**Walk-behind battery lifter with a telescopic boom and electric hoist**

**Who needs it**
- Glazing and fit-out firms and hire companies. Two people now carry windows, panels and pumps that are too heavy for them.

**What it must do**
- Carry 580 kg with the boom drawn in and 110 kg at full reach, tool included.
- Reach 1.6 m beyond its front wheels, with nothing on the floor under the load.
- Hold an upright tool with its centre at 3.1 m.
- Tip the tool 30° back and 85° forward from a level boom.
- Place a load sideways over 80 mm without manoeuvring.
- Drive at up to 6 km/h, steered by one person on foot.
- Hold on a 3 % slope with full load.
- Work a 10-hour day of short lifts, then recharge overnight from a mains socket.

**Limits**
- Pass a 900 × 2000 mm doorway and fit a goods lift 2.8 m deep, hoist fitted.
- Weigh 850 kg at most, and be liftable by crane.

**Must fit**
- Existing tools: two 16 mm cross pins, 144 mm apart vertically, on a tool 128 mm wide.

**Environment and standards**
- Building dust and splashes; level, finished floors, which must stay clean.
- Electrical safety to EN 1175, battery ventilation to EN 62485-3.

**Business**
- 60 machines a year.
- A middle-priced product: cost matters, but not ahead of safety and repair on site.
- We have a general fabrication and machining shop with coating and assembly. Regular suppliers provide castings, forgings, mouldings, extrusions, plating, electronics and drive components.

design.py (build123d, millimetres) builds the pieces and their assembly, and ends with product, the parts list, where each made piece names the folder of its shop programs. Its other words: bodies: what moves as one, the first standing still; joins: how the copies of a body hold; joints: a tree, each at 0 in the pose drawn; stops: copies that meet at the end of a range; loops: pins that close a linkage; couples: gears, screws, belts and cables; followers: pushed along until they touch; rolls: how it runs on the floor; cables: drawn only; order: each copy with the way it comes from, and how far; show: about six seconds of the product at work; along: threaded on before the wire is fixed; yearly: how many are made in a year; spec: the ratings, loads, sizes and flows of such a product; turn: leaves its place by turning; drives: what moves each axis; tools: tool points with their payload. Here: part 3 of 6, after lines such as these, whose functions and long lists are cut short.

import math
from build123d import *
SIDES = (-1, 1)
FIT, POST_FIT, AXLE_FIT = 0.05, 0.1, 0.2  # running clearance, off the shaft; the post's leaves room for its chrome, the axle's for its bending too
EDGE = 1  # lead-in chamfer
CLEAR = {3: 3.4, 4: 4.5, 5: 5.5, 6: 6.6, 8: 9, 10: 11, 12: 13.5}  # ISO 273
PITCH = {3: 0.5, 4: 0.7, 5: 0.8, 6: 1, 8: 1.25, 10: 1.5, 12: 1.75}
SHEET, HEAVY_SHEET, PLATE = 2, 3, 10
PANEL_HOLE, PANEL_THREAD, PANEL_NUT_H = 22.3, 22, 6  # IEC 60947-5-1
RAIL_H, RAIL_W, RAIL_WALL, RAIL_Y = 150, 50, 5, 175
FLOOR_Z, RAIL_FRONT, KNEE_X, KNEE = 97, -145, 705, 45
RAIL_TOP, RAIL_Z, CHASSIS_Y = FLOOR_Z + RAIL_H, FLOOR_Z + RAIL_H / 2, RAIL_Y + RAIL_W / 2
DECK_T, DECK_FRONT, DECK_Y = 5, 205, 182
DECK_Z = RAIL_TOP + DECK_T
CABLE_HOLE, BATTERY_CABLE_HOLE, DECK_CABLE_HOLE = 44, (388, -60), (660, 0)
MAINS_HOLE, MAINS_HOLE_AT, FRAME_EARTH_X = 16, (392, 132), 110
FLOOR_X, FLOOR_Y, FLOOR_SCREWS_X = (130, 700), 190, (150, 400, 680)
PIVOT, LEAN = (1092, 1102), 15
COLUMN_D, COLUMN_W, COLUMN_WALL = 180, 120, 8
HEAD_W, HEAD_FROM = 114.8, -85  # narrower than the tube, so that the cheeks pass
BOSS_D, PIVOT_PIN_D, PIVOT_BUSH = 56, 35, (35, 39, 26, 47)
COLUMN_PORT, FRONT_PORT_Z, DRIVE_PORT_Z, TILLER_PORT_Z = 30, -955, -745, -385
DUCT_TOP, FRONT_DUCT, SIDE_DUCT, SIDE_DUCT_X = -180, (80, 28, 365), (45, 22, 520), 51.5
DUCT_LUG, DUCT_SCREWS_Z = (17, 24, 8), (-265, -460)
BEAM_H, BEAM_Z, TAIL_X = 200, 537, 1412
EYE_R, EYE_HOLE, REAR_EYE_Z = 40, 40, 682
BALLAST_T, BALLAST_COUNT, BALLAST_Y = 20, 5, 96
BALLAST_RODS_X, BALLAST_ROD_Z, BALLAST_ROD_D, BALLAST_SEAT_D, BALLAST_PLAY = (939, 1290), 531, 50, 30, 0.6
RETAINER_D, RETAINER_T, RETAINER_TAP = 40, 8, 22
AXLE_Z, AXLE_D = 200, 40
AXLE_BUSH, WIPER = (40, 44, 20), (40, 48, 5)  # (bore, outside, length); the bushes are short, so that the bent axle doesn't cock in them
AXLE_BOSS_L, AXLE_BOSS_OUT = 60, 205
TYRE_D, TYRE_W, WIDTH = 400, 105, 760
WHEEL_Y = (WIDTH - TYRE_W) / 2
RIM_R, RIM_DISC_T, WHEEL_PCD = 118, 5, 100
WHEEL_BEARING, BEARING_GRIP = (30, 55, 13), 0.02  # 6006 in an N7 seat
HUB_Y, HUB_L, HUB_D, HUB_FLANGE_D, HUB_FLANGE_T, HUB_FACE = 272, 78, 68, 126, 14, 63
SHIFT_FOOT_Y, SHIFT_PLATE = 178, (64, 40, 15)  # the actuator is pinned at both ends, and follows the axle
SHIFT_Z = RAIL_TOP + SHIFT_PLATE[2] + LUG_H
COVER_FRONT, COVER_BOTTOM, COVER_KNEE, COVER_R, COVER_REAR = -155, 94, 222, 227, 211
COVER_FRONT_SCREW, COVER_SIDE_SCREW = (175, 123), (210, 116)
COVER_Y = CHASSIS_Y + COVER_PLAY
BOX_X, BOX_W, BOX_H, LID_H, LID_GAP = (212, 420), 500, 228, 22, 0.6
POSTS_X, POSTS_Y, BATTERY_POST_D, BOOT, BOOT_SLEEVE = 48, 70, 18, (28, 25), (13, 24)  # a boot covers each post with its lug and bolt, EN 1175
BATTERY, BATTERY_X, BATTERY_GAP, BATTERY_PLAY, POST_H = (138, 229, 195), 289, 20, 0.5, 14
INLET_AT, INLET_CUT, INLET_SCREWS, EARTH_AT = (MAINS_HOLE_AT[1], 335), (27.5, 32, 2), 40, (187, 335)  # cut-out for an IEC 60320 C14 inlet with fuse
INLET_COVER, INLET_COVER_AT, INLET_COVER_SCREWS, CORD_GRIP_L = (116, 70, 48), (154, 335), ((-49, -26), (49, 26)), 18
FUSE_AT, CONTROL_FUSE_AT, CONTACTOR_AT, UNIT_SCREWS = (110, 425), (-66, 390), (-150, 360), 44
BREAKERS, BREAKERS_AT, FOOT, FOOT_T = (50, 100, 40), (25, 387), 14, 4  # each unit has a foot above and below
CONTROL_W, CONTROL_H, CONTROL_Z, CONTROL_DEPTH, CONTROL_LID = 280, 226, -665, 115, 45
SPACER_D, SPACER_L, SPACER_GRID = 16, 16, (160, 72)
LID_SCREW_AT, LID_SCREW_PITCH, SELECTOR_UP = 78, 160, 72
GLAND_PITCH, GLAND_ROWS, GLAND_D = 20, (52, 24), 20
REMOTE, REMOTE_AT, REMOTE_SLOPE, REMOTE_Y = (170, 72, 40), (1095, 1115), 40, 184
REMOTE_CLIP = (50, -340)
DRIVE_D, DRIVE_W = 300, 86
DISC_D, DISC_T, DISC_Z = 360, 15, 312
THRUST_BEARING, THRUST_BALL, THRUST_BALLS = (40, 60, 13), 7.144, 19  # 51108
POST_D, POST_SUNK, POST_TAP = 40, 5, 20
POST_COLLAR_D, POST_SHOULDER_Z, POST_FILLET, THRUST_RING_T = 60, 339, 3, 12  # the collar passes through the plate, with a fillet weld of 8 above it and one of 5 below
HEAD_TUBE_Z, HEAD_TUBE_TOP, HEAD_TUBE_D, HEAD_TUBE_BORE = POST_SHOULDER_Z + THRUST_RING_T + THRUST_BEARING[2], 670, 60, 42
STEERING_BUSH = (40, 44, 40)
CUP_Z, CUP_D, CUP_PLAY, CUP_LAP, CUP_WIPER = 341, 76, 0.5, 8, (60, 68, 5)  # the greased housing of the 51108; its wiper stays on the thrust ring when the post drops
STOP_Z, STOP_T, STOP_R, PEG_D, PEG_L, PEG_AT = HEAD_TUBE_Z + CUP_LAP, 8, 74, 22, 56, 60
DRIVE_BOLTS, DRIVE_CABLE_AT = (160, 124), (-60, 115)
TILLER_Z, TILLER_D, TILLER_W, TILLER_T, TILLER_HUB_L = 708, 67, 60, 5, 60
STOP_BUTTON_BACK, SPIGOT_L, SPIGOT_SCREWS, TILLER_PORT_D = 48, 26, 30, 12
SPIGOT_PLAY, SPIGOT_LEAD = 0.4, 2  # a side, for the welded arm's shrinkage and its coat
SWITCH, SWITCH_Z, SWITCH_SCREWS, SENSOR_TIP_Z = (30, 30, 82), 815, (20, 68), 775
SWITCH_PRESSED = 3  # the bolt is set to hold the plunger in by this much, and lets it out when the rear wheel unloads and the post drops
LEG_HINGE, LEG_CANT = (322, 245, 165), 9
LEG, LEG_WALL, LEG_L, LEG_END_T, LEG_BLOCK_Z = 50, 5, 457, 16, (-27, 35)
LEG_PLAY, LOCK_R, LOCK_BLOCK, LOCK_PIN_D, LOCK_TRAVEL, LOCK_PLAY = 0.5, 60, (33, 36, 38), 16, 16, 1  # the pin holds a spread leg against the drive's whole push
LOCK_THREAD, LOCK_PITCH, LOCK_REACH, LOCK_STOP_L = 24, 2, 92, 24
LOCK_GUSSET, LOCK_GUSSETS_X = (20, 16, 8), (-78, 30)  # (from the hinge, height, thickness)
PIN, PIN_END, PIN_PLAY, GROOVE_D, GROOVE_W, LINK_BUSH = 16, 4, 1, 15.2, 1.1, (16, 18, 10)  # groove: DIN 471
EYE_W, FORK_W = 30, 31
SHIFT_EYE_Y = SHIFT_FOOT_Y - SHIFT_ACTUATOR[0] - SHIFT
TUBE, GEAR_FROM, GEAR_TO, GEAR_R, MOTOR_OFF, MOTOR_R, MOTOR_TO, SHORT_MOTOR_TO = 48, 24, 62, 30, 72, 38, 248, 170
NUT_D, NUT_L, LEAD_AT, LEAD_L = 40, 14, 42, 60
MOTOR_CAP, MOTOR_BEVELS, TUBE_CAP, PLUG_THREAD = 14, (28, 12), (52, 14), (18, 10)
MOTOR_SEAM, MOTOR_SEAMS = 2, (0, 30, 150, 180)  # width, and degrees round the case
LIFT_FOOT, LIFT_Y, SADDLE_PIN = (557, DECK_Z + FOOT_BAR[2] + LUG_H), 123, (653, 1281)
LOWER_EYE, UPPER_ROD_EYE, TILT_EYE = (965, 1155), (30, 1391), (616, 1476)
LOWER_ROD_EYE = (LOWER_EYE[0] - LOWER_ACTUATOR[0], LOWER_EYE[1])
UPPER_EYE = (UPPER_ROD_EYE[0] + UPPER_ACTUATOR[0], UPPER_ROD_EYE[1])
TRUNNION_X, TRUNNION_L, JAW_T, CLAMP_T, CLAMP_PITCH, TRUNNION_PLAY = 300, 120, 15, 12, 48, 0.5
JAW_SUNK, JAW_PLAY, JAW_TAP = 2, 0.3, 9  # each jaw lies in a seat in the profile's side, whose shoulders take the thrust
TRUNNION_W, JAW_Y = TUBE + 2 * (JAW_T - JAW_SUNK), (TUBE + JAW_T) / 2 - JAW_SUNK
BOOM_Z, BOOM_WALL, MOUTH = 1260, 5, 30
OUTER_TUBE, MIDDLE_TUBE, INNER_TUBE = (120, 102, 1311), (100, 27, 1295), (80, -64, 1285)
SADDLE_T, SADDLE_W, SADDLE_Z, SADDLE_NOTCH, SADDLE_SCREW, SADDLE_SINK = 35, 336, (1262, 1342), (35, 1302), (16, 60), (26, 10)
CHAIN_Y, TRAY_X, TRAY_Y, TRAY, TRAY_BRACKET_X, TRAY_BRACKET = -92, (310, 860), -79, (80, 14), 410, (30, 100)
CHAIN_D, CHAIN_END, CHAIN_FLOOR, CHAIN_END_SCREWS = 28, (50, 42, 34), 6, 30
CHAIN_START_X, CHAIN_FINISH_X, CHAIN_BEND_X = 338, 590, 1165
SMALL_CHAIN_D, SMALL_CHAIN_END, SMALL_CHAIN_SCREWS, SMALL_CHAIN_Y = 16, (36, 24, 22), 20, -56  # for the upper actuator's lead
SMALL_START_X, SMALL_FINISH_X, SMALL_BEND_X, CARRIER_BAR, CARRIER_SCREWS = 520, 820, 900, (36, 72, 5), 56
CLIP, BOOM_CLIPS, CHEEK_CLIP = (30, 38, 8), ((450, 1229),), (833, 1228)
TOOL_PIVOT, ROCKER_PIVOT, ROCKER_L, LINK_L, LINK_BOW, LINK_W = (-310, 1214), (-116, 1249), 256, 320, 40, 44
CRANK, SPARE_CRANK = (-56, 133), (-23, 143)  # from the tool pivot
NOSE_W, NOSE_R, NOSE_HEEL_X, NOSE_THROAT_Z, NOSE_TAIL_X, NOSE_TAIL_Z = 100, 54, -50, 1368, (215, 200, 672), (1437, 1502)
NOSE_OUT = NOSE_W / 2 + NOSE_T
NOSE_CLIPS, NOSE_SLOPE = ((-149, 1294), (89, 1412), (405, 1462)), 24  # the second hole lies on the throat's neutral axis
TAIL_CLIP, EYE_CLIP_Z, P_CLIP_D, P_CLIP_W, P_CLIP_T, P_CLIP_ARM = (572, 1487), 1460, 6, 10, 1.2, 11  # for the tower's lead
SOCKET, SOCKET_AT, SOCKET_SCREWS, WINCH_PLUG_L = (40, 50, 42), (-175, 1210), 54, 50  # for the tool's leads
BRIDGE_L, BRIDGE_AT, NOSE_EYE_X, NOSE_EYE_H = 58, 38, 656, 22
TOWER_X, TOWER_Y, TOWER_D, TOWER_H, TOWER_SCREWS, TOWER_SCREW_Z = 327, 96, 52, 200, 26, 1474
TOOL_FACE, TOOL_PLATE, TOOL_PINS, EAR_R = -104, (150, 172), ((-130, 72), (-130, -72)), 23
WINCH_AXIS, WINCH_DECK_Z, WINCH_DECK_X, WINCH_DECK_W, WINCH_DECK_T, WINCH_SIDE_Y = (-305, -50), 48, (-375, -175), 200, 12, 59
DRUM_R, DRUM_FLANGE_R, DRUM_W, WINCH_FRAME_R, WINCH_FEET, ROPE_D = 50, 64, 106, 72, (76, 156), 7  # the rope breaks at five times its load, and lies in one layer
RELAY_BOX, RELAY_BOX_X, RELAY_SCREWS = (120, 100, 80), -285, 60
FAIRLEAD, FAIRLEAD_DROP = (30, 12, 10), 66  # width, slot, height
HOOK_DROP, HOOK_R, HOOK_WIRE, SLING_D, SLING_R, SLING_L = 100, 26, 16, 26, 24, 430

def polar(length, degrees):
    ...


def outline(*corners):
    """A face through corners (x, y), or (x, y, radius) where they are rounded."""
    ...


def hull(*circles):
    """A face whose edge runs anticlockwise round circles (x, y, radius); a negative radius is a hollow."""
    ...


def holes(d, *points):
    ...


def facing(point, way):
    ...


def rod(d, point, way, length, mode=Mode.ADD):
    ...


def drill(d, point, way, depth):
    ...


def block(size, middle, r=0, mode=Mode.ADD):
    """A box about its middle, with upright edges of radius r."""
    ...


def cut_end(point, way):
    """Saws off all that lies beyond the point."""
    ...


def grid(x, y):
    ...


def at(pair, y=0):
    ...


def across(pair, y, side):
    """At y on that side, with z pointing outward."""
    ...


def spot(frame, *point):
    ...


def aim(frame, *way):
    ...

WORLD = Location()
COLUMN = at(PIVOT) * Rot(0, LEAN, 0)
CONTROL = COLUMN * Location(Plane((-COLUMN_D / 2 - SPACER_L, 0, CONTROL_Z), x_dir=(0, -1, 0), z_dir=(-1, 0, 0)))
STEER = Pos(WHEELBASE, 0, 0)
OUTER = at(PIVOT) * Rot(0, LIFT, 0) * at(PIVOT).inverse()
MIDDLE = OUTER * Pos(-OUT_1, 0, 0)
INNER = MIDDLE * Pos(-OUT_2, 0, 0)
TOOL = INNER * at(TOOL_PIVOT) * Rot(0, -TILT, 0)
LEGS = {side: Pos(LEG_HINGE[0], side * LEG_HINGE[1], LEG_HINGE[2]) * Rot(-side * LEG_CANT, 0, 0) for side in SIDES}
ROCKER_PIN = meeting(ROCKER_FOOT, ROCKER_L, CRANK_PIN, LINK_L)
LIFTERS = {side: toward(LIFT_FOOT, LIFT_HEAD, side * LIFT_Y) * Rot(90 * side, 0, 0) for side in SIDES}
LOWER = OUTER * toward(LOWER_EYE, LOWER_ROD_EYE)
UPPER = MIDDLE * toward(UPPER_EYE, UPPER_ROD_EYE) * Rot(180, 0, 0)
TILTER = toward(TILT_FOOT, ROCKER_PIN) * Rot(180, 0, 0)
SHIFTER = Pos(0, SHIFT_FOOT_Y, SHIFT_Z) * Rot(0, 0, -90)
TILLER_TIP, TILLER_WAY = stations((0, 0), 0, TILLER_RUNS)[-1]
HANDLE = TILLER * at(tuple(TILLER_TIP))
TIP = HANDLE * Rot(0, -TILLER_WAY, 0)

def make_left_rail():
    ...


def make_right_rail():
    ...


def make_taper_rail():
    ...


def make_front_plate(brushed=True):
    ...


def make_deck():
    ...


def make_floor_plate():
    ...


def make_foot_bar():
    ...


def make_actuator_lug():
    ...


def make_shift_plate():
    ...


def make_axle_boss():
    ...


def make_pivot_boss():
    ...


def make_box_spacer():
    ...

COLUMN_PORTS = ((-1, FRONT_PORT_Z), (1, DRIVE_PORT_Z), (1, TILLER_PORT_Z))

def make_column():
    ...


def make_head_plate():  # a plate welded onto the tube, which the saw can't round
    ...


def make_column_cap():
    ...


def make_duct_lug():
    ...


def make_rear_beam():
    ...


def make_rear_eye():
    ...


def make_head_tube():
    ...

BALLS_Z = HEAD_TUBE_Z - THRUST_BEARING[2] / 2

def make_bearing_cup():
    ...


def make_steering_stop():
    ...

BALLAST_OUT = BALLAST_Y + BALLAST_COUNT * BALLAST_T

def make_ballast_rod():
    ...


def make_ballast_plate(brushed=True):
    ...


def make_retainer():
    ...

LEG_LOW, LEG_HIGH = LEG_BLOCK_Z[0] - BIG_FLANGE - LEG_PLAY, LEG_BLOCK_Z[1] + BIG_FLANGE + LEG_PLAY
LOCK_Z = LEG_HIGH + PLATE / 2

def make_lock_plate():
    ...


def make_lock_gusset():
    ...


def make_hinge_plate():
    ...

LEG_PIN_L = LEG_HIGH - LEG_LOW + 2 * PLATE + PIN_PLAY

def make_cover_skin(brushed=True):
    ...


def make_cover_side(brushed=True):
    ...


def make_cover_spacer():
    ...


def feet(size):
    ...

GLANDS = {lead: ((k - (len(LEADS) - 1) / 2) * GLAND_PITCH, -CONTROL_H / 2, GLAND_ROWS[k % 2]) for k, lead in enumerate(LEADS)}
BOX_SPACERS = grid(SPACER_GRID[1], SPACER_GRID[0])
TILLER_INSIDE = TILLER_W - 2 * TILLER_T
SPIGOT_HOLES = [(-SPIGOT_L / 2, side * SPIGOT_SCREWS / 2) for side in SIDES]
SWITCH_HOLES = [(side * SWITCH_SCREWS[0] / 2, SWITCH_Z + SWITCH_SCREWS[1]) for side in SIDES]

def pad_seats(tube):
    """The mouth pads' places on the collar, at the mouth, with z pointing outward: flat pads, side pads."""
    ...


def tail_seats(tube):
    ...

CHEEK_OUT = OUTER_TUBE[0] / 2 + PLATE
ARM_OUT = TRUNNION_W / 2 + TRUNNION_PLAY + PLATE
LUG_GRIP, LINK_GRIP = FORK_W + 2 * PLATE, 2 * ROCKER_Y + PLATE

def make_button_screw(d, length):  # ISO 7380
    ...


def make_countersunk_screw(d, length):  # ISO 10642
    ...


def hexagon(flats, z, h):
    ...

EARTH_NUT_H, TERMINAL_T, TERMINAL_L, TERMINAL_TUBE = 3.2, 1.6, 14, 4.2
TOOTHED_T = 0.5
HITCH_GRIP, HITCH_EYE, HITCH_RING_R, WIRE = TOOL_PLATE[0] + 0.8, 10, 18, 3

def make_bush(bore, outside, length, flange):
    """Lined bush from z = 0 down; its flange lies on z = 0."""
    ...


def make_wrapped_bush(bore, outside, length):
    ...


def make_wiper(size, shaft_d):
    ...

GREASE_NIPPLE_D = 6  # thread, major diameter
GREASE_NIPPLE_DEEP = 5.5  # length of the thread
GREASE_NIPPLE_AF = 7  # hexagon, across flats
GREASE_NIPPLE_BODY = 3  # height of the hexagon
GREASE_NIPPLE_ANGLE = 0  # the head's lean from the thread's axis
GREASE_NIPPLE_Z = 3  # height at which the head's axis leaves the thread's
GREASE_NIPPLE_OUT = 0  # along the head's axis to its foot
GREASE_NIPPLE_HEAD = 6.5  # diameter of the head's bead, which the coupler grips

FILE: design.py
def make_grease_nipple_nipple():
    lean = math.radians(GREASE_NIPPLE_ANGLE)
    along = (math.sin(lean), 0, math.cos(lean))
    with BuildPart() as nipple:
        Cylinder(GREASE_NIPPLE_D / 2, GREASE_NIPPLE_DEEP, align=(Align.CENTER, Align.CENTER, Align.MAX))
        chamfer(nipple.edges().group_by(Axis.Z)[0], 0.6)
        with BuildSketch():
            RegularPolygon(GREASE_NIPPLE_AF / 2, 6, major_radius=False, rotation=30)  # a flat faces +x
        extrude(amount=GREASE_NIPPLE_BODY)
        with BuildSketch(Plane(origin=(0, 0, GREASE_NIPPLE_Z), x_dir=(along[2], 0, -along[0]), z_dir=(0, -1, 0))):  # half the head
            f = GREASE_NIPPLE_OUT
            Polygon((0, 0), (3, 0), (3, f), (2.45, f + 1.4), (2.45, f + 2.8), (GREASE_NIPPLE_HEAD / 2, f + 3.8), (GREASE_NIPPLE_HEAD / 2, f + 4.9), (1.6, f + 7.5), (0, f + 7.5), align=None)
        revolve(axis=Axis((0, 0, GREASE_NIPPLE_Z), along))
        with Locations(Plane(origin=(0, 0, GREASE_NIPPLE_Z), x_dir=(along[2], 0, -along[0]), z_dir=along).offset(GREASE_NIPPLE_OUT + 7.5)):
            Cylinder(1, 1, mode=Mode.SUBTRACT)
            with Locations((0, 0, -0.9)):
                Sphere(0.9)  # the ball that closes it
        with Locations((0, 0, -GREASE_NIPPLE_DEEP)):
            Cylinder(1.25, GREASE_NIPPLE_DEEP + GREASE_NIPPLE_Z, align=(Align.CENTER, Align.CENTER, Align.MIN), mode=Mode.SUBTRACT)
    return nipple.part


def make_inner_ring():
    """With its row of balls."""
    bore, outside, width = WHEEL_BEARING
    with BuildPart() as piece:
        rod((bore + outside) / 2 - 2, (0, 0, 0), (0, 0, 1), width)
        rod(outside - 6, (0, 0, width / 4), (0, 0, 1), width / 2)
        drill(bore, (0, 0, 0), (0, 0, 1), width)
    return piece.part


def make_outer_ring():
    """With its seals."""
    bore, outside, width = WHEEL_BEARING
    with BuildPart() as piece:
        rod(outside, (0, 0, 0), (0, 0, 1), width)
        drill((bore + outside) / 2 - 1.9, (0, 0, 0), (0, 0, 1), width)
        drill(outside - 5.94, (0, 0, width / 4 - 0.03), (0, 0, 1), width / 2 + 0.06)
    return piece.part


BALL_TRACK = (THRUST_BEARING[0] + THRUST_BEARING[1]) / 4


def thrust_washer(bore, outside):
    with BuildPart() as piece:
        rod(outside, (0, 0, 0), (0, 0, 1), (THRUST_BEARING[2] - 0.55 * THRUST_BALL) / 2)
        drill(bore, (0, 0, 0), (0, 0, 1), THRUST_BEARING[2])
        fillet(piece.edges().filter_by(GeomType.CIRCLE).group_by(Axis.Z)[0], 0.6)
        with Locations((0, 0, THRUST_BEARING[2] / 2 + 0.02 * THRUST_BALL - 0.02)):
            Torus(BALL_TRACK, 0.52 * THRUST_BALL, mode=Mode.SUBTRACT)
    return piece.part


def make_housing_washer():
    return thrust_washer(THRUST_BEARING[0] + 2, THRUST_BEARING[1])


def make_shaft_washer():
    return thrust_washer(THRUST_BEARING[0], THRUST_BEARING[1] - 0.2)


def make_thrust_balls():
    with BuildPart() as piece:
        Cylinder(BALL_TRACK + 0.58 * THRUST_BALL, 0.35 * THRUST_BALL)  # the cage
        Hole(BALL_TRACK - 0.58 * THRUST_BALL)
        with PolarLocations(BALL_TRACK, THRUST_BALLS):
            Sphere(THRUST_BALL / 2)
    return piece.part


def make_threaded_rod(d, length):
    with BuildPart() as piece:
        rod(d, (0, 0, 0), (0, 0, -1), length)
        chamfer(piece.edges().filter_by(GeomType.CIRCLE), PITCH[d] / 2)
    return piece.part


PLUNGER_HEX, PLUNGER_KNOB = (27, 10), (30, 32)


def make_plunger_body():
    flats, h = PLUNGER_HEX
    with BuildPart() as piece:
        rod(LOCK_THREAD, (0, 0, 0), (0, 0, -1), LOCK_BLOCK[0])
        hexagon(flats, 0, h)
        drill(LOCK_PIN_D + 0.06, (0, 0, h), (0, 0, -1), LOCK_BLOCK[0] + h)
    return piece.part


def make_plunger_pin():
    with BuildPart() as piece:
        with BuildSketch(Plane.XZ):
            tip, low, top, r = -LOCK_BLOCK[0] - LOCK_TRAVEL, PLUNGER_HEX[1] + 0.3, PLUNGER_HEX[1] + PLUNGER_KNOB[1], PLUNGER_KNOB[0] / 2
            add(outline((0, tip), (LOCK_PIN_D / 2, tip, 1), (LOCK_PIN_D / 2, low), (r - 5, low), (r - 5, top - 17, 6), (r, top - 12, 3), (r, top, 6), (0, top)))
        revolve(axis=Axis.Z)
    return piece.part


# ---------------------------------------------------------------- bought: actuators, x along the rod, the motor at +z

def eye(x, turned):
    way = Vector(0, 0, 1) if turned else Vector(0, 1, 0)
    rod(PIN * 2, Vector(x, 0, 0) - way * (EYE_W / 2), way, EYE_W)
    drill(PIN + 0.1, Vector(x, 0, 0) - way * EYE_W, way, 2 * EYE_W)


def make_actuator_motor(mount, end=MOTOR_TO):
    """Gear case and motor. mount: an eye "along" or "across" the motor's side, or "none"."""
    top = MOTOR_OFF + MOTOR_R
    with BuildPart() as piece:
        with BuildSketch(Plane.YZ.offset(GEAR_FROM)):
            add(hull((0, 0, GEAR_R), (0, MOTOR_OFF, MOTOR_R)))
        extrude(amount=GEAR_TO - GEAR_FROM)
        fillet(piece.edges().group_by(Axis.X)[0], 8)
        for start, stop in ((GEAR_TO + 2, end - MOTOR_CAP - 2), (end - MOTOR_CAP, end)):  # the case and its cap
            with BuildSketch(Plane.YZ.offset(start)):
                add(hull((-18, TUBE / 2 + 4, 4), (18, TUBE / 2 + 4, 4), (0, MOTOR_OFF, MOTOR_R)))
            extrude(amount=stop - start)
        chamfer(piece.edges().group_by(Axis.X)[-1], 3)
        rod(2 * MOTOR_R - 3, (GEAR_TO, 0, MOTOR_OFF), (1, 0, 0), end - MOTOR_CAP - GEAR_TO)  # their joints
        with BuildSketch(Plane.YZ.offset(GEAR_TO)):
            with Locations(*[Vector(0, MOTOR_OFF) + polar(MOTOR_R, angle) for angle in MOTOR_SEAMS]):
                Circle(MOTOR_SEAM / 2)
        extrude(amount=end - MOTOR_CAP - GEAR_TO, mode=Mode.SUBTRACT)  # the seams along the case
        cut_end((GEAR_FROM + MOTOR_BEVELS[0], 0, top), (-1, 0, 1))
        cut_end((end - MOTOR_BEVELS[1], 0, top), (1, 0, 0.4))
        for side in SIDES:
            drill(8, (end, side * 24, MOTOR_OFF - 6), (-1, 0, 0), 4)  # the cap's screws
        rod(PLUG_THREAD[0], (end, 0, LEAD_AT), (1, 0, 0), PLUG_THREAD[1])
        if mount in ("along", "across"):
            block((GEAR_FROM, EYE_W, EYE_W), (GEAR_FROM / 2, 0, 0))
            eye(0, mount == "along")
    return piece.part


def make_actuator_plug():
    with BuildPart() as piece:
        with BuildSketch(Plane.XZ):
            add(outline((0, 0), (11, 0), (11, 16), (9, 16), (9, 28), (6.5, 32), (5.5, LEAD_L), (0, LEAD_L)))
        revolve(axis=Axis.Z)
        drill(PLUG_THREAD[0], (0, 0, 0), (0, 0, 1), PLUG_THREAD[1] + 2)
    return piece.part


def make_actuator_tube(size, seats=None):
    length, stroke, rod_d, neck = size
    tip = length - neck
    with BuildPart() as piece:
        with BuildSketch(Plane.YZ.offset(GEAR_TO)):
            RectangleRounded(TUBE, TUBE, 9)
        extrude(amount=tip - GEAR_TO)
        with BuildSketch(Plane.YZ.offset(GEAR_TO)):
            with GridLocations(TUBE, 24, 2, 2):
                Rectangle(3, 3)
        extrude(amount=tip - GEAR_TO - NUT_L, mode=Mode.SUBTRACT)  # the profile's grooves
        with BuildSketch(Plane.YZ.offset(tip)):
            RectangleRounded(TUBE_CAP[0], TUBE_CAP[0], 11)
        extrude(amount=-TUBE_CAP[1])
        for side in SIDES if seats else ():
            block((TRUNNION_L + JAW_PLAY, JAW_T, TUBE), (seats, side * JAW_Y, 0), mode=Mode.SUBTRACT)
        drill(NUT_D + 0.2, (tip - NUT_L, 0, 0), (-1, 0, 0), stroke + NUT_L)
        drill(rod_d + 0.2, (tip, 0, 0), (-1, 0, 0), NUT_L)
    return piece.part


def make_actuator_rod(size, turned=False):
    length, stroke, rod_d, neck = size
    start = length - neck - 2 * NUT_L - stroke
    with BuildPart() as piece:
        rod(NUT_D, (start, 0, 0), (1, 0, 0), NUT_L)
        rod(rod_d, (start, 0, 0), (1, 0, 0), length - neck + 4 - start)
        rod(EYE_W - 2, (length - neck, 0, 0), (1, 0, 0), neck)
        eye(length, turned)
    return piece.part


# ---------------------------------------------------------------- bought: wheels

def make_tyre():
    w, r = TYRE_W / 2, TYRE_D / 2
    half = [(RIM_R - 8, w - 12), (RIM_R, w - 12), (RIM_R, w - 6), (140, w - 4), (142, w - 2), (164, w - 1.5), (166, w), (172, w), (174, w - 1.5), (r, w - 5, 7)]
    with BuildPart() as piece:
        with BuildSketch(Plane.XZ):
            add(outline(*half, *[(a, -b, *c) for a, b, *c in reversed(half)]))
        revolve(axis=Axis.Z)
    return piece.part


RIM_FACE = HUB_Y + HUB_FACE - WHEEL_Y


def make_rim():
    w, bed, t = TYRE_W / 2, RIM_R - 8, RIM_DISC_T
    with BuildPart() as piece:
        with BuildSketch(Plane.XZ):
            add(outline((HUB_D / 2 + 0.1, RIM_FACE), (bed - 4, RIM_FACE), (bed - 4, 7 - w, 4), (RIM_R, 7 - w), (RIM_R, 12 - w), (bed, 12 - w), (bed, w - 12), (RIM_R, w - 12),
                        (RIM_R, w - 7), (bed - 4, w - 7, 4), (bed - 14, RIM_FACE + t, 8), (HUB_D / 2 + 0.1, RIM_FACE + t)))
        revolve(axis=Axis.Z)
        with PolarLocations(WHEEL_PCD / 2, 4, start_angle=45):
            Hole(CLEAR[12] / 2)
    return piece.part


DRIVE_RING_R, DRIVE_CORE_R, DRIVE_TOP, TERMINAL_TOP = 114, 80, DISC_Z - DRIVE_D / 2, 87


def make_drive_unit():
    w = DRIVE_W / 2
    with BuildPart() as piece:
        rod(136, (0, -128, 0), (0, 1, 0), 288)
        fillet(piece.edges().filter_by(GeomType.CIRCLE), 8)
        rod(62, (0, -160, 0), (0, 1, 0), 32)  # brake
        with BuildSketch(Plane.XZ.offset(160)):
            with PolarLocations(19, 16):
                Rectangle(16, 2.5)
        extrude(amount=-2, mode=Mode.SUBTRACT)  # its cap's slots
        rod(2 * DRIVE_CORE_R, (0, -w - 4, 0), (0, 1, 0), DRIVE_W + 12)
        rod(2 * DRIVE_CORE_R + 8, (0, -w - 9, 0), (0, 1, 0), 8)
        with BuildSketch(Plane.XZ.offset(-w - 1)):
            add(hull((0, 0, DRIVE_CORE_R + 4), (104, DRIVE_TOP, 0), (-104, DRIVE_TOP, 0)))
        extrude(amount=-28)
        block((208, 148, 9), (0, -2, DRIVE_TOP - 4.5), 10)
        block((208, 28, 24), (0, -DRIVE_BOLTS[1] / 2, DRIVE_TOP - 12), 10)
        block((80, 44, 60), (DRIVE_CABLE_AT[0] + 20, DRIVE_CABLE_AT[1], TERMINAL_TOP - 30), 4)  # terminals
        for x, y in grid(*DRIVE_BOLTS):
            drill(10, (x, y, DRIVE_TOP), (0, 0, -1), 19)
    return piece.part


def make_drive_wheel():
    with BuildPart() as piece:
        Cylinder(DRIVE_RING_R, DRIVE_W)
        Hole(DRIVE_CORE_R + 0.1)
        with BuildSketch(Plane.XY.offset(DRIVE_W / 2)):
            Circle(DRIVE_RING_R - 1)
            Circle(DRIVE_RING_R - 7, mode=Mode.SUBTRACT)
            with PolarLocations(96, 12):
                RegularPolygon(8, 6)
        extrude(amount=3)
    return piece.part


def make_drive_tyre():
    with BuildPart() as piece:
        Cylinder(DRIVE_D / 2, DRIVE_W)
        chamfer(piece.edges().filter_by(GeomType.CIRCLE), 5)
        Hole(DRIVE_RING_R)
        with PolarLocations(DRIVE_D / 2, 18, start_angle=10):
            Box(10, 8, 1.3 * DRIVE_W, rotation=(20, 0, 0), mode=Mode.SUBTRACT)
    return piece.part


# ---------------------------------------------------------------- bought: controls and electrics

HANDLE_ROWS = ((-12, 30, -30, 28), (40, 42, -29, 42), (110, 58, -36, 53), (180, 72, -36, 55), (226, 70, -34, 52))  # x, half width, bottom, top
THROTTLE_AT, THROTTLE_Y, SPIGOT_TAP = (188, 14), 76, 17
SEAM, GAUGE_X, ROCKER_KEY_X = 1.2, 150, 95
SPIGOT_W = TILLER_INSIDE - 2 * SPIGOT_PLAY


def make_tiller_head():
    tip = Rot(0, -TILLER_WAY, 0)
    with BuildPart() as spigot:
        Box(SPIGOT_L + 20, SPIGOT_W, TILLER_D - 2 * HEAVY_SHEET - 14, align=(Align.MIN, Align.CENTER, Align.CENTER))
        chamfer(spigot.edges().group_by(Axis.X)[0], SPIGOT_LEAD)
    with BuildPart() as piece:
        for sunk in (0, SEAM):  # the two shells, and the floor of the seam between them
            for x, y, low, high in HANDLE_ROWS:
                with BuildSketch(Plane.YZ.offset(x)):
                    with Locations((0, (low + high) / 2)):
                        RectangleRounded(2 * (y - sunk), high - low - 2 * sunk, 0.35 * y)
            loft()
            if not sunk:
                Box(4 * HANDLE_ROWS[-1][0], 4 * THROTTLE_Y, SEAM, mode=Mode.SUBTRACT)
        cut_end((0, 0, 0), aim(tip, -1, 0, 0))
        rod(36, (GAUGE_X, 0, 40), (0, 0, 1), 18)  # battery gauge
        with Locations(*[(ROCKER_KEY_X, side * 46, 26) for side in SIDES]):
            Box(40, 26, 18, rotation=(0, 25, 0))  # keys
        with Locations(tip * Pos(-SPIGOT_L, 0, 0)):
            add(spigot.part)
        for side in SIDES:
            with BuildLine() as grip:
                Spline(*[(x, side * y, z) for x, y, z in ((28, 20, 0), (45, 90, -10), (85, 170, -22), (130, 193, -25), (168, 160, -22), (180, 100, -20), (182, 55, -18))])
            with BuildSketch(Plane(grip.line @ 0, z_dir=grip.line % 0)):
                Circle(14)
            sweep(path=grip.line)
            for x, z in SPIGOT_HOLES:
                drill(6, spot(tip, x, side * SPIGOT_W / 2, z), (0, -side, 0), SPIGOT_TAP)
        rod(24, (THROTTLE_AT[0], -THROTTLE_Y, THROTTLE_AT[1]), (0, 1, 0), 2 * THROTTLE_Y)
    return piece.part


def make_throttle_wing():
    with BuildPart() as piece:
        with BuildSketch():
            add(hull((0, 0, 17), (-34, 0, 7)))
            add(hull((0, 0, 17), (26, 0, 7)))
        extrude(amount=30)
        fillet(piece.edges().group_by(Axis.Z)[-1], 4)
    return piece.part

def make_belly_button():
    _, y, low, high = HANDLE_ROWS[-1]
    with BuildPart() as piece:
        with BuildSketch(Plane.YZ):
            with Locations((0, (low + high) / 2)):
                RectangleRounded(2 * y - 10, high - low - 4, 22)
        extrude(amount=1790 - HANDLE.position.X - HANDLE_ROWS[-1][0])
        fillet(piece.edges().group_by(Axis.X)[-1], 16)
    return piece.part


SWITCH_DEPTH = 30


def make_stop_button_body():
    with BuildPart() as piece:
        rod(29.5, (0, 0, 0), (0, 0, 1), 8)
        rod(PANEL_THREAD, (0, 0, 0), (0, 0, -1), SWITCH_DEPTH)
    return piece.part


def make_stop_button_head():
    with BuildPart() as piece:
        rod(36, (0, 0, 12), (0, 0, 1), 14)
        fillet(piece.edges().sort_by(Axis.Z)[-1], 5)
        rod(18, (0, 0, 8), (0, 0, 1), 4)
    return piece.part


def make_selector():
    with BuildPart() as piece:
        rod(44, (0, 0, 0), (0, 0, 1), 5)
        rod(32, (0, 0, 5), (0, 0, 1), 12)
        block((10, 36, 14), (0, 0, 24), 4)
        rod(PANEL_THREAD, (0, 0, 0), (0, 0, -1), SWITCH_DEPTH)
    return piece.part


def make_limit_switch():
    with BuildPart() as piece:
        block(SWITCH, (0, 0, SWITCH[2] / 2), 3)
        rod(22, (0, 0, 0), (0, 0, -1), 16)
        rod(14, (0, 0, SWITCH[2]), (0, 0, 1), 8)
        drill(10.1, (0, 0, -16), (0, 0, 1), 16 + SWITCH_PRESSED)
        for y, z in SWITCH_HOLES:
            drill(CLEAR[4], (-SWITCH[0] / 2, y, z - SWITCH_Z), (1, 0, 0), SWITCH[0])
    return piece.part


def make_switch_plunger():
    with BuildPart() as piece:
        rod(10, (0, 0, 0), (0, 0, -1), SWITCH_Z - SENSOR_TIP_Z)
        fillet(piece.edges().sort_by(Axis.Z)[0], 2)
    return piece.part


def make_battery():
    with BuildPart() as piece:
        block(BATTERY, (0, 0, BATTERY[2] / 2), 8)
        for side in SIDES:
            rod(BATTERY_POST_D, (POSTS_X, side * POSTS_Y, BATTERY[2]), (0, 0, 1), POST_H)
    return piece.part


def make_terminal_boot():  # its sleeve points along x
    d, h = BOOT
    with BuildPart() as piece:
        rod(d, (0, 0, 0), (0, 0, 1), h)
        fillet(piece.edges().sort_by(Axis.Z)[-1], 5)
        rod(BOOT_SLEEVE[0], (0, 0, POST_H / 2), (1, 0, 0), BOOT_SLEEVE[1])
        drill(BATTERY_POST_D - 0.4, (0, 0, 0), (0, 0, 1), h - 3)  # it grips the post
        drill(8, (0, 0, POST_H / 2), (1, 0, 0), BOOT_SLEEVE[1])
    return piece.part


def wall_unit(size):
    """A case behind the wall z = 0, with two tapped holes."""
    block(size, (0, 0, -size[2] / 2), 5)
    for side in SIDES:
        drill(5, (side * UNIT_SCREWS / 2, 0, 0), (0, 0, -1), 10)


ISOLATOR, FUSE, CONTROL_FUSE, CONTACTOR = (62, 50, 40), (100, 36, 34), (58, 24, 26), (62, 90, 50)


def make_isolator():
    with BuildPart() as piece:
        wall_unit(ISOLATOR)
        rod(23, (0, 0, 0), (0, 0, 1), 36)
    return piece.part


def make_isolator_bezel():
    with BuildPart() as piece:
        rod(33, (0, 0, 0), (0, 0, 1), 5)
        chamfer(piece.edges().sort_by(Axis.Z)[-1], EDGE)
        drill(23, (0, 0, 0), (0, 0, 1), 5)
    return piece.part


def make_isolator_key():
    with BuildPart() as piece:
        with BuildSketch(Plane.YZ):
            add(outline((16, 52, 3), (16, 74, 3), (-44, 74, 3), (-34, 52, 3)))
        extrude(amount=4, both=True)
        rod(12, (0, 0, 36), (0, 0, 1), 20)
    return piece.part


def make_wall_unit(size):
    with BuildPart() as piece:
        wall_unit(size)
    return piece.part


INLET_T, INLET_BEHIND, INLET_TAB_L, INLET_PINS = 3, 24, 8, ((-7, 3), (7, 3), (0, 7))  # the last pin is earth


def make_mains_inlet():  # IEC 60320 C14
    depth, lug = 16.5, INLET_SCREWS / 2
    with BuildPart() as piece:
        with BuildSketch():
            add(hull((-lug, 0, 5), (-13.5, -16, 2), (13.5, -16, 2), (lug, 0, 5), (13.5, 16, 2), (-13.5, 16, 2)))
        extrude(amount=INLET_T)
        block((INLET_CUT[0] - 0.4, INLET_CUT[1] - 0.4, INLET_BEHIND), (0, 0, -INLET_BEHIND / 2), INLET_CUT[2] + 0.3)
        with BuildSketch(Plane.XY.offset(INLET_T)):
            add(outline((-12.3, -3.3), (12.3, -3.3), (12.3, 8.3), (7.3, 13.3), (-7.3, 13.3), (-12.3, 8.3)))
        extrude(amount=-depth, mode=Mode.SUBTRACT)
        for x, y in INLET_PINS:
            block((2, 4, depth - 1.5), (x, y, INLET_T - (depth + 1.5) / 2))
            block((0.8, 6.3, INLET_TAB_L), (x, y, -INLET_BEHIND - INLET_TAB_L / 2))
        with BuildSketch(Plane.XY.offset(INLET_T)):
            with Locations((0, -10.2)):  # the fuse's drawer
                Rectangle(24, 8)
                Rectangle(23, 7, mode=Mode.SUBTRACT)
        extrude(amount=-1.5, mode=Mode.SUBTRACT)
        with Locations((-lug, 0, INLET_T), (lug, 0, INLET_T)):
            CounterSinkHole(CLEAR[3] / 2, 1.12 * 3, counter_sink_angle=90)
    return piece.part


CORD_GRIP = (MAINS_HOLE_AT[1] - INLET_COVER_AT[0], -INLET_COVER[1] / 2, MAINS_HOLE_AT[0] - BOX_X[1] + HEAVY_SHEET)


def make_inlet_cover():  # behind the wall z = 0, over the inlet and its earth stud
    length, width, depth = INLET_COVER
    with BuildPart() as piece:
        block(INLET_COVER, (0, 0, -depth / 2), 5)
        block((length - 2 * SHEET, width - 2 * SHEET, depth - SHEET), (0, 0, (SHEET - depth) / 2), 3, Mode.SUBTRACT)
        for x, y in INLET_COVER_SCREWS:
            block((16, 16, depth), (x, y, -depth / 2), 4)
            drill(5, (x, y, 0), (0, 0, -1), 10)
        rod(18, CORD_GRIP, (0, -1, 0), CORD_GRIP_L)
        drill(7, Vector(CORD_GRIP) + Vector(0, SHEET), (0, -1, 0), CORD_GRIP_L + SHEET)
    return piece.part


def make_footed_unit(size, fins):
    """A case on z = 0, with a foot at each end of y."""
    with BuildPart() as piece:
        block((size[0], size[1], FOOT_T), (0, 0, FOOT_T / 2), 4)
        block((size[0], size[1] - 2 * FOOT, size[2]), (0, 0, size[2] / 2), 4)
        if fins:
            with Locations((0, 0, size[2])), GridLocations(12, 0, fins, 1):
                Box(7, size[1], 16, mode=Mode.SUBTRACT)
        for x, y in feet(size):
            drill(CLEAR[5], (x, y, 0), (0, 0, 1), FOOT_T)
    return piece.part


GLAND_H, GLAND_THREAD = 27, 9


def make_gland(bore):
    with BuildPart() as piece:
        rod(24, (0, 0, 0), (0, 0, 1), GLAND_H)
        fillet(piece.edges().sort_by(Axis.Z)[-1], 4)
        hexagon(25, 0, 6.5)
        hexagon(25, 10, 10)
        rod(GLAND_D, (0, 0, 0), (0, 0, -1), GLAND_THREAD)
        drill(bore, (0, 0, GLAND_H), (0, 0, -1), GLAND_H + GLAND_THREAD)
    return piece.part


def make_grommet(panel, hole=CABLE_HOLE, lip=3):
    with BuildPart() as piece:
        rod(hole + 2 * lip, (0, 0, -lip), (0, 0, 1), lip)
        rod(hole, (0, 0, 0), (0, 0, 1), panel)
        rod(hole + 2 * lip, (0, 0, panel), (0, 0, 1), lip)
        drill(hole - 2 * lip, (0, 0, -lip), (0, 0, 1), panel + 2 * lip)
    return piece.part


def make_remote():
    length, width, h = REMOTE
    with BuildPart() as piece:
        block(REMOTE, (0, 0, h / 2), 12)
        fillet(piece.edges().group_by(Axis.Z)[-1], 6)
        with Locations((18, 0, h)), GridLocations(21, 28, 5, 2):
            Cylinder(7, 4)
        rod(30, (-length / 2 + 26, 0, h), (0, 0, 1), 16)
        rod(13, (length / 2, 0, h / 2), (1, 0, 0), 36)
    return piece.part


TOWER_BASE, TOWER_LAMPS = 42, 120


def make_tower_base():
    with BuildPart() as piece:
        rod(TOWER_D, (0, 0, 0), (0, 0, 1), TOWER_BASE)
        rod(PANEL_THREAD, (0, 0, 0), (0, 0, -1), 16)
    return piece.part


def make_tower_lamps():
    with BuildPart() as piece:
        rod(TOWER_D - 2, (0, 0, TOWER_BASE), (0, 0, 1), TOWER_LAMPS - 20)
        for k in range(3):
            rod(TOWER_D, (0, 0, TOWER_BASE + 40 * k), (0, 0, 1), 28 if k < 2 else 20)
    return piece.part


def make_tower_sounder():
    low = TOWER_BASE + TOWER_LAMPS - 20
    with BuildPart() as piece:
        with BuildSketch(Plane.XZ):
            add(outline((0, low), (TOWER_D / 2, low), (9, low + 10), (9, low + 20), (TOWER_D / 2, low + 20), (TOWER_D / 2, TOWER_H - 2, 2), (0, TOWER_H - 2)))
        revolve(axis=Axis.Z)
    return piece.part


def make_chain_end(size, d, screws):
    with BuildPart() as piece:
        block(size, (0, 0, size[2] / 2), 3)
        block((size[0], d + 2, size[2]), (0, 0, CHAIN_FLOOR + size[2] / 2), mode=Mode.SUBTRACT)
        for side in SIDES:
            drill(5, (side * screws / 2, 0, 0), (0, 0, 1), CHAIN_FLOOR)
    return piece.part


def make_winch_socket():  # on z = 0, its mouth toward -y
    w, h, depth = SOCKET
    with BuildPart() as piece:
        block(SOCKET, (0, 0, depth / 2), 4)
        block((SOCKET_SCREWS + FOOT, FOOT + 4, FOOT_T), (0, 0, FOOT_T / 2), 4)
        block((w - 12, 30, depth - 16), (0, -h / 2, depth / 2), mode=Mode.SUBTRACT)
        for side in SIDES:
            drill(CLEAR[5], (side * SOCKET_SCREWS / 2, 0, 0), (0, 0, 1), FOOT_T)
    return piece.part


def make_winch_plug():
    w, h, depth = SOCKET
    with BuildPart() as piece:
        block((w - 4, WINCH_PLUG_L, depth - 8), (0, -(h + WINCH_PLUG_L) / 2, depth / 2), 4)
        block((w - 12.2, 28, depth - 16.2), (0, -h / 2, depth / 2))
        block((w - 12, 44, 3), (0, -h / 2, depth + 1.5), 4)  # the locking lever
        block((w - 12, 10, 5), (0, -h / 2 - 16, depth - 2))
    return piece.part


def make_cable_saddle():
    with BuildPart() as piece:
        block(CLIP, (0, 0, CLIP[2] / 2), 3)
        drill(CLEAR[5], (0, 0, 0), (0, 0, 1), CLIP[2])
        drill(12, (0, 0, CLIP[2]), (0, 0, -1), CLIP[2] / 2)
    return piece.part


P_CLIP_R = P_CLIP_D / 2 + P_CLIP_T


def make_p_clip():  # about its screw, with the cable along y at +x
    with BuildPart() as piece:
        with BuildSketch(Plane.XZ):
            with Locations((-P_CLIP_W / 2, 0)):
                Rectangle(P_CLIP_W / 2 + P_CLIP_ARM, 2 * P_CLIP_T, align=Align.MIN)
            with Locations((P_CLIP_ARM, P_CLIP_R)):
                Circle(P_CLIP_R)
            holes(P_CLIP_D, (P_CLIP_ARM, P_CLIP_R))
        extrude(amount=P_CLIP_W / 2, both=True)
        drill(5.3, (0, 0, 0), (0, 0, 1), 2 * P_CLIP_T)
    return piece.part


# ---------------------------------------------------------------- bought: winch, hook and sling

WINCH_TOP, WINCH_TERMINALS, WINCH_LIMITS = WINCH_DECK_Z - WINCH_AXIS[1], (170, 80), (135, 90)  # (y, top) of the motor's terminals and of the limit switch's case


def make_winch():
    y = DRUM_W / 2 + 0.5
    with BuildPart() as piece:
        rod(124, (0, -y, 0), (0, -1, 0), 190)  # motor
        rod(136, (0, y, 0), (0, 1, 0), 120)  # planetary gears and brake
        fillet(piece.edges().filter_by(GeomType.CIRCLE).filter_by(lambda e: abs(e.arc_center.Y) > DRUM_W), 16)
        for side in SIDES:
            with BuildSketch(Plane.XZ.offset(-side * y)):
                add(hull((0, 0, WINCH_FRAME_R), (52, WINCH_TOP, 0), (-52, WINCH_TOP, 0)))
                with Locations((-DRUM_R, 10 - FAIRLEAD_DROP)):
                    RectangleRounded(FAIRLEAD[0], FAIRLEAD[2] + 20, 4)
            extrude(amount=-side * 25)
            block((104, 32, 24), (0, side * WINCH_FEET[1] / 2, WINCH_TOP - 12), 6)
        block((FAIRLEAD[0], 2 * y, FAIRLEAD[2]), (-DRUM_R, 0, -FAIRLEAD_DROP))
        block((FAIRLEAD[1], DRUM_W - 10, FAIRLEAD[2]), (-DRUM_R, 0, -FAIRLEAD_DROP), 5, Mode.SUBTRACT)
        rod(20, (0, -y, 0), (0, 1, 0), 2 * y)
        block((40, 60, 24), (0, -WINCH_TERMINALS[0], WINCH_TERMINALS[1] - 12), 6)  # terminals
        block((50, 44, 34), (0, WINCH_LIMITS[0], WINCH_LIMITS[1] - 17), 6)  # geared limit switch and encoder
        for x, across_y in grid(*WINCH_FEET):
            drill(10, (x, across_y, WINCH_TOP), (0, 0, -1), 20)
    return piece.part


def make_winch_drum():
    with BuildPart() as piece:
        Cylinder(DRUM_R - ROPE_D / 2, DRUM_W)
        for side in SIDES:
            rod(2 * DRUM_FLANGE_R, (0, 0, side * DRUM_W / 2), (0, 0, -side), 5)
        Hole(10.05)
    return piece.part


def make_relay_box():
    with BuildPart() as piece:
        block(RELAY_BOX, (0, 0, RELAY_BOX[2] / 2), 8)
        fillet(piece.edges().group_by(Axis.Z)[-1], 5)
        for side in SIDES:
            drill(8, (side * RELAY_SCREWS / 2, 0, 0), (0, 0, 1), 14)
    return piece.part


def make_hook():
    with BuildPart() as piece:
        with BuildSketch(Plane.XZ):
            with Locations((HOOK_R, 0)):
                Circle(HOOK_WIRE / 2)
        revolve(axis=Axis.Z, revolution_arc=250)
        add(piece.part.moved(Pos(0, 0, -HOOK_DROP) * Rot(90, 0, 0) * Rot(0, 0, 80)), mode=Mode.REPLACE)
        with BuildSketch(Plane.XZ):
            add(outline((0, 0), (6, 0), (18, -16, 6), (18, -48, 6), (10, -56), (10, HOOK_R - HOOK_DROP - 4), (0, HOOK_R - HOOK_DROP - 4)))
        revolve(axis=Axis.Z)
        tip, throat = Vector(23, 0, -HOOK_DROP - 17), Vector(7, 0, HOOK_R - HOOK_DROP + 2)
        rod(4, throat, tip - throat, (tip - throat).length)  # the safety catch
    return piece.part


def make_sling():
    with BuildPart() as piece:
        with BuildSketch(Plane.XY):
            with Locations((0, SLING_R)):
                Circle(SLING_D / 2)
        sweep(path=(Plane.YZ * hull((0, -SLING_L, SLING_R), (0, 0, SLING_R))).outer_wire())
    return piece.part


# ---------------------------------------------------------------- places

def ends(frame, length):
    """Both ends of what lies along z about the frame, with z pointing outward."""
    return [frame * turn * Pos(0, 0, length / 2) for turn in (FLIP, WORLD)]


FLIP = Rot(180, 0, 0)
AXLE = (0, AXLE_Z)
FORK_Y = (FORK_W + PLATE) / 2
OUTER_MOUTH, MIDDLE_MOUTH, INNER_MOUTH = (frame * at((tube[1], BOOM_Z)) for frame, tube in ((OUTER, OUTER_TUBE), (MIDDLE, MIDDLE_TUBE), (INNER, INNER_TUBE)))
FRONT_DUCT_AT = COLUMN * Pos(-COLUMN_D / 2, 0, DUCT_TOP) * Rot(0, 0, -90)
SIDE_DUCT_AT = COLUMN * Pos(SIDE_DUCT_X, -COLUMN_W / 2, DUCT_TOP)
DUCT_LUGS = [frame * Location(Plane((side * (size[0] / 2 - SHEET), 0, z - DUCT_TOP), x_dir=(0, -1, 0), z_dir=(side, 0, 0)))
             for frame, size, side in ((FRONT_DUCT_AT, FRONT_DUCT, 1), (SIDE_DUCT_AT, SIDE_DUCT, -1)) for z in DUCT_SCREWS_Z]
LEG_ENDS = [LEGS[side] * Pos(LEG_L, 0, 0) * Rot(0, 90 - LEG_CANT, 0) for side in SIDES]
LOCKS = [LEGS[side] * Pos(LOCK_R + LOCK_PLAY, 0, LOCK_Z) for side in SIDES]
PLUNGERS = [lock * Pos(LOCK_BLOCK[0], 0, 0) * Rot(0, 90, 0) for lock in LOCKS]
LEG_PINS = [LEGS[side] * Pos(0, 0, (LEG_LOW + LEG_HIGH) / 2) for side in SIDES]
NOSE_PINS = [INNER * across(place, 0, 1) for place in (TOOL_PIVOT, ROCKER_PIVOT)]
BALLAST_RODS = [across((x, BALLAST_ROD_Z), 0, 1) for x in BALLAST_RODS_X]
BEARINGS = [across(AXLE, HUB_Y + z, side) for side in SIDES for z in (0, HUB_L - WHEEL_BEARING[2])]
BATTERY_Z, BATTERY_Y = DECK_Z + HEAVY_SHEET, (BATTERY[1] + BATTERY_GAP) / 2
POST_X, POST_Z = BATTERY_X + POSTS_X, BATTERY_Z + BATTERY[2] + POST_H / 2
BOOTS = [Pos(POST_X, side * y, BATTERY_Z + BATTERY[2]) * Rot(0, 0, turn) for side in SIDES for y, turn in ((BATTERY_Y - POSTS_Y, -90 * side), (BATTERY_Y + POSTS_Y, 0))]
BUTTON = TIP * Pos(-STOP_BUTTON_BACK, 0, TILLER_D / 2)
SELECTOR = CONTROL * Pos(0, SELECTOR_UP, CONTROL_DEPTH)
GLAND_SEATS = {lead: CONTROL * Pos(*place) * Rot(90, 0, 0) for lead, place in GLANDS.items()}
HITCHES = [TOOL * across(place, HITCH_GRIP / 2, -1) for place in TOOL_PINS]
LOAD_PINS = {side: at(LIFT_FOOT, side * LIFT_Y) * Rot(0, 0, 90 + 90 * side) * Rot(90, 0, 0) for side in SIDES}
TRUNNION = MIDDLE * at((TRUNNION_X, UPPER_EYE[1]))
CLAMPS = ends(TRUNNION, TUBE)
TRUNNIONS = [MIDDLE * across((TRUNNION_X, UPPER_EYE[1]), ARM_OUT, side) for side in SIDES]
WINCH_SOCKET = INNER * across(SOCKET_AT, NOSE_OUT, -1)
MOUTHS = ((OUTER_MOUTH, OUTER_TUBE), (MIDDLE_MOUTH, MIDDLE_TUBE))
FLAT_SEATS = [frame * seat for frame, tube in MOUTHS for seat in pad_seats(tube)[0]]
SIDE_SEATS = [(frame * Pos(0, side * tube[0] / 2, 0) * Rot(90, 0, 0), -side) for frame, tube in MOUTHS for side in SIDES]  # with the sign of z that points outward
TAIL_SEATS = [frame * seat for frame, tube in ((MIDDLE_MOUTH, MIDDLE_TUBE), (INNER_MOUTH, INNER_TUBE)) for seat in tail_seats(tube)]
PLUGS = [frame * facing((end, 0, LEAD_AT), (1, 0, 0)) for frame, end in ((SHIFTER, SHORT_MOTOR_TO), *[(frame, MOTOR_TO) for frame in (*LIFTERS.values(), LOWER, UPPER, TILTER)])]
TOWER = INNER * Pos(TOWER_X, TOWER_Y, NOSE_TAIL_Z[1])
CHAIN_START = OUTER * Pos(CHAIN_START_X, CHAIN_Y, SADDLE_Z[1] + SHEET)
CHAIN_FINISH = INNER * Pos(CHAIN_FINISH_X, CHAIN_Y, NOSE_TAIL_Z[0] + HEAVY_SHEET)
SMALL_START = OUTER * Pos(SMALL_START_X, SMALL_CHAIN_Y, SADDLE_Z[1] + SHEET)
CARRIER = MIDDLE * at((SMALL_FINISH_X, UPPER_EYE[1] + TUBE / 2))
SMALL_FINISH = CARRIER * Pos(0, SMALL_CHAIN_Y, CARRIER_BAR[2])
P_CLIPS = [INNER * Location(Plane(point, x_dir=(0, 0, 1), z_dir=way)) for point, way in (
    ((TAIL_CLIP[0], -NOSE_OUT, TAIL_CLIP[1]), (0, -1, 0)), ((NOSE_EYE_X + PLATE / 2, 0, EYE_CLIP_Z), (1, 0, 0)), *[((x, NOSE_OUT, z), (0, 1, 0)) for x, z in (TAIL_CLIP, NOSE_CLIPS[2])])]
SADDLES = [*[OUTER * across(place, OUTER_TUBE[0] / 2, -1) for place in BOOM_CLIPS], OUTER * across(CHEEK_CLIP, CHEEK_OUT, -1),
           *[INNER * across(place, NOSE_OUT, -1) * Rot(0, 0, NOSE_SLOPE * (place[0] < NOSE_TAIL_X[0])) for place in NOSE_CLIPS], COLUMN * across(REMOTE_CLIP, COLUMN_W / 2, 1)]


def rear_wall(place, x=0):
    """On the battery box's rear wall, x from its outer face."""
    return Location(Plane((BOX_X[1] + x, *place), x_dir=(0, 1, 0), z_dir=(1, 0, 0)))


def front_wall(place, x=0):
    """On the battery box's front wall, x ahead of its outer face."""
    return Location(Plane((BOX_X[0] - x, *place), x_dir=(0, -1, 0), z_dir=(-1, 0, 0)))


BOX_EARTH, FRAME_EARTH = rear_wall(EARTH_AT) * Rot(0, 180, 0), Pos(FRAME_EARTH_X, RAIL_Y, RAIL_TOP) * Rot(0, 0, -90)  # wall and rail are masked there
EARTH_TERMINALS = [BOX_EARTH * Pos(0, 0, HEAVY_SHEET + EARTH_NUT_H), FRAME_EARTH * Pos(0, 0, TOOTHED_T)]


RETAINERS = [place for frames, length in ((BALLAST_RODS, 2 * BALLAST_OUT), (LEG_PINS, LEG_PIN_L), ([across(AXLE, 0, 1)], 2 * (HUB_Y + HUB_L)), (NOSE_PINS, 2 * NOSE_OUT + PIN_PLAY))
             for frame in frames for place in ends(frame, length)]
PINS = {  # copy: place, grip, body
    "Lug pin-1": (Pos(0, SHIFT_EYE_Y, SHIFT_Z) * Rot(0, 90, 0), LUG_GRIP, "axle"),
    "Lug pin-2": (MIDDLE * across(LOWER_ROD_EYE, 0, 1), LUG_GRIP, "middle boom"),
    "Lug pin-3": (SHIFTER * Rot(90, 0, 0), LUG_GRIP, "frame"),
    "Cheek pin-1": (OUTER * across(LOWER_EYE, 0, 1), 2 * CHEEK_OUT, "outer boom"),
    "Eye pin-1": (INNER * across(UPPER_ROD_EYE, 0, 1), 2 * NOSE_OUT, "inner boom"),
    "Eye pin-2": (INNER * across(TILT_EYE, 0, 1), 2 * NOSE_OUT, "inner boom"),
    "Link pin-1": (TOOL * across(CRANK, 0, 1), LINK_GRIP, "tool"),
    "Link pin-2": (across(ROCKER_PIN, 0, 1), LINK_GRIP, "rocker"),
}
CIRCLIP_PLAY = PIN_PLAY + GROOVE_W - 1
CIRCLIPS = [end for place, grip, _ in PINS.values() for end in ends(place, grip + CIRCLIP_PLAY)] + [ends(place, LUG_GRIP + CIRCLIP_PLAY)[1] for place in LOAD_PINS.values()]


def pins(kind):
    return [place for name, (place, _, _) in PINS.items() if name.startswith(kind)]


def each(piece, places):
    return [place * piece for place in places]


if __name__ == "__main__":
    lug, lift_motor, long_motor = make_actuator_lug(), make_actuator_motor("along"), make_actuator_motor("across")
    m5, short_m5, long_m5, m6 = make_button_screw(5, 10), make_button_screw(5, 8), make_button_screw(5, 12), make_button_screw(6, 12)
    assembly = Compound(children=[
        # frame
        COLUMN * make_column(),  # Column-1
        COLUMN * make_column_cap(),  # Column cap-1
        *each(make_head_plate(), [COLUMN * Pos(0, s * (HEAD_W - COLUMN_WALL) / 2, 0) for s in SIDES]),  # Head plate
        across(PIVOT, -HEAD_W / 2, 1) * make_pivot_boss(),  # Pivot boss-1
        Pos(0, -RAIL_Y, RAIL_Z) * make_left_rail(),  # Left rail-1
        Pos(0, RAIL_Y, RAIL_Z) * make_right_rail(),  # Right rail-1
        *each(make_taper_rail(), [Pos(KNEE_X, s * RAIL_Y, RAIL_Z) * Rot(0, 0, -s * KNEE) * Rot(90 - 90 * s, 0, 0) for s in SIDES]),  # Taper rail
        Pos(RAIL_FRONT, 0, FLOOR_Z) * make_front_plate(),  # Front plate-1
        Pos(0, 0, RAIL_TOP) * make_deck(),  # Deck-1
        at((LIFT_FOOT[0], DECK_Z)) * make_foot_bar(),  # Foot bar-1
        *each(lug, [at(LIFT_FOOT, s * LIFT_Y + k * FORK_Y) for s in SIDES for k in SIDES]),  # Actuator lug
        Pos(0, SHIFT_FOOT_Y, RAIL_TOP) * make_shift_plate(),  # Shift plate-1
        *each(lug, [SHIFTER * Pos(0, s * FORK_Y, 0) for s in SIDES]),  # Actuator lug
        *each(make_axle_boss(), [across(AXLE, AXLE_BOSS_OUT - AXLE_BOSS_L, s) for s in SIDES]),  # Axle boss
        *each(make_box_spacer(), [CONTROL * Pos(x, y, -SPACER_L) for x, y in BOX_SPACERS]),  # Box spacer
        *each(make_duct_lug(), DUCT_LUGS),  # Duct lug
        STEER * Pos(0, 0, BEAM_Z) * make_rear_beam(),  # Rear beam-1
        at((TAIL_X, REAR_EYE_Z)) * make_rear_eye(),  # Rear eye-1
        STEER * Pos(0, 0, HEAD_TUBE_Z) * make_head_tube(),  # Head tube-1
        STEER * Pos(0, 0, STOP_Z) * make_steering_stop(),  # Steering stop-1
        STEER * Pos(0, 0, CUP_Z) * make_bearing_cup(),  # Bearing cup-1
        *each(make_ballast_rod(), BALLAST_RODS),  # Ballast rod
        *each(make_lock_plate(), [LEGS[s] * Pos(0, 0, LOCK_Z) * Rot(90 + 90 * s, 0, 0) for s in SIDES]),  # Lock plate
        *each(make_lock_gusset(), [LEGS[s] * Pos(x, 0, LEG_HIGH + PLATE) * Rot(0, 0, 90 + 90 * s) for s in SIDES for x in LOCK_GUSSETS_X]),  # Lock gusset
        *each(make_hinge_plate(), [LEGS[s] * Pos(0, 0, LEG_LOW - PLATE / 2) * Rot(90 + 90 * s, 0, 0) for s in SIDES]),  # Hinge plate
        *each(make_bush(*PIVOT_BUSH), [across(PIVOT, HEAD_W / 2, s) for s in SIDES]),  # Pivot bush
        *each(make_wrapped_bush(*AXLE_BUSH), [across(AXLE, AXLE_BOSS_OUT - WIPER[2] - AXLE_BUSH[2], s) for s in SIDES]),  # Axle bush
        *each(make_wiper(WIPER, AXLE_D - AXLE_FIT), [end for s in SIDES for end in ends(across(AXLE, AXLE_BOSS_OUT - AXLE_BOSS_L / 2, s), AXLE_BOSS_L)]),  # Axle wiper
        *each(make_wrapped_bush(*STEERING_BUSH), [STEER * Pos(0, 0, z) for z in (HEAD_TUBE_Z, HEAD_TUBE_TOP - WIPER[2] - STEERING_BUSH[2])]),  # Steering bush
        STEER * Pos(0, 0, HEAD_TUBE_TOP) * make_wiper(WIPER, POST_D - POST_FIT),  # Post wiper-1
        STEER * Pos(0, 0, CUP_Z) * FLIP * make_wiper(CUP_WIPER, POST_COLLAR_D),  # Cup wiper-1
        STEER * facing((-CUP_D / 2, 0, BALLS_Z), (-1, 0, 0)) * make_grease_nipple_nipple(),  # Grease nipple-1
        *each(make_ballast_plate(), [at((BALLAST_RODS_X[0], BALLAST_ROD_Z), s * (BALLAST_Y + (k + 0.5) * BALLAST_T)) for s in SIDES for k in range(BALLAST_COUNT)]),  # Ballast plate
        *each(make_retainer(), RETAINERS),  # Retainer
        *each(make_countersunk_screw(10, 25), [place * Pos(0, 0, RETAINER_T) for place in RETAINERS]),  # Retainer screw
        Pos(0, 0, FLOOR_Z) * make_floor_plate(),  # Floor plate-1
        *each(m5, [Pos(x, s * RAIL_Y, FLOOR_Z - HEAVY_SHEET) * FLIP for x in FLOOR_SCREWS_X for s in SIDES]),  # Floor screw
        Pos(*DECK_CABLE_HOLE, RAIL_TOP) * make_grommet(DECK_T),  # Deck grommet-1
        Pos(*BATTERY_CABLE_HOLE, RAIL_TOP) * make_grommet(DECK_T + HEAVY_SHEET),  # Battery grommet-1
        Pos(*MAINS_HOLE_AT, RAIL_TOP) * make_grommet(DECK_T + HEAVY_SHEET, MAINS_HOLE, 1.5),  # Mains grommet-1
        *each(make_grommet(COLUMN_WALL, COLUMN_PORT), [COLUMN * facing((s * COLUMN_D / 2, 0, z), (-s, 0, 0)) for s, z in COLUMN_PORTS]),  # Column grommet
        # front cover
        at((COVER_FRONT, COVER_BOTTOM)) * make_cover_skin(),  # Front cover-1
        *each(make_cover_side(), [Pos(0, s * (COVER_Y + SHEET / 2), 0) for s in SIDES]),  # Cover side
        *each(make_cover_spacer(), [across(COVER_SIDE_SCREW, CHASSIS_Y, s) for s in SIDES]),  # Cover spacer
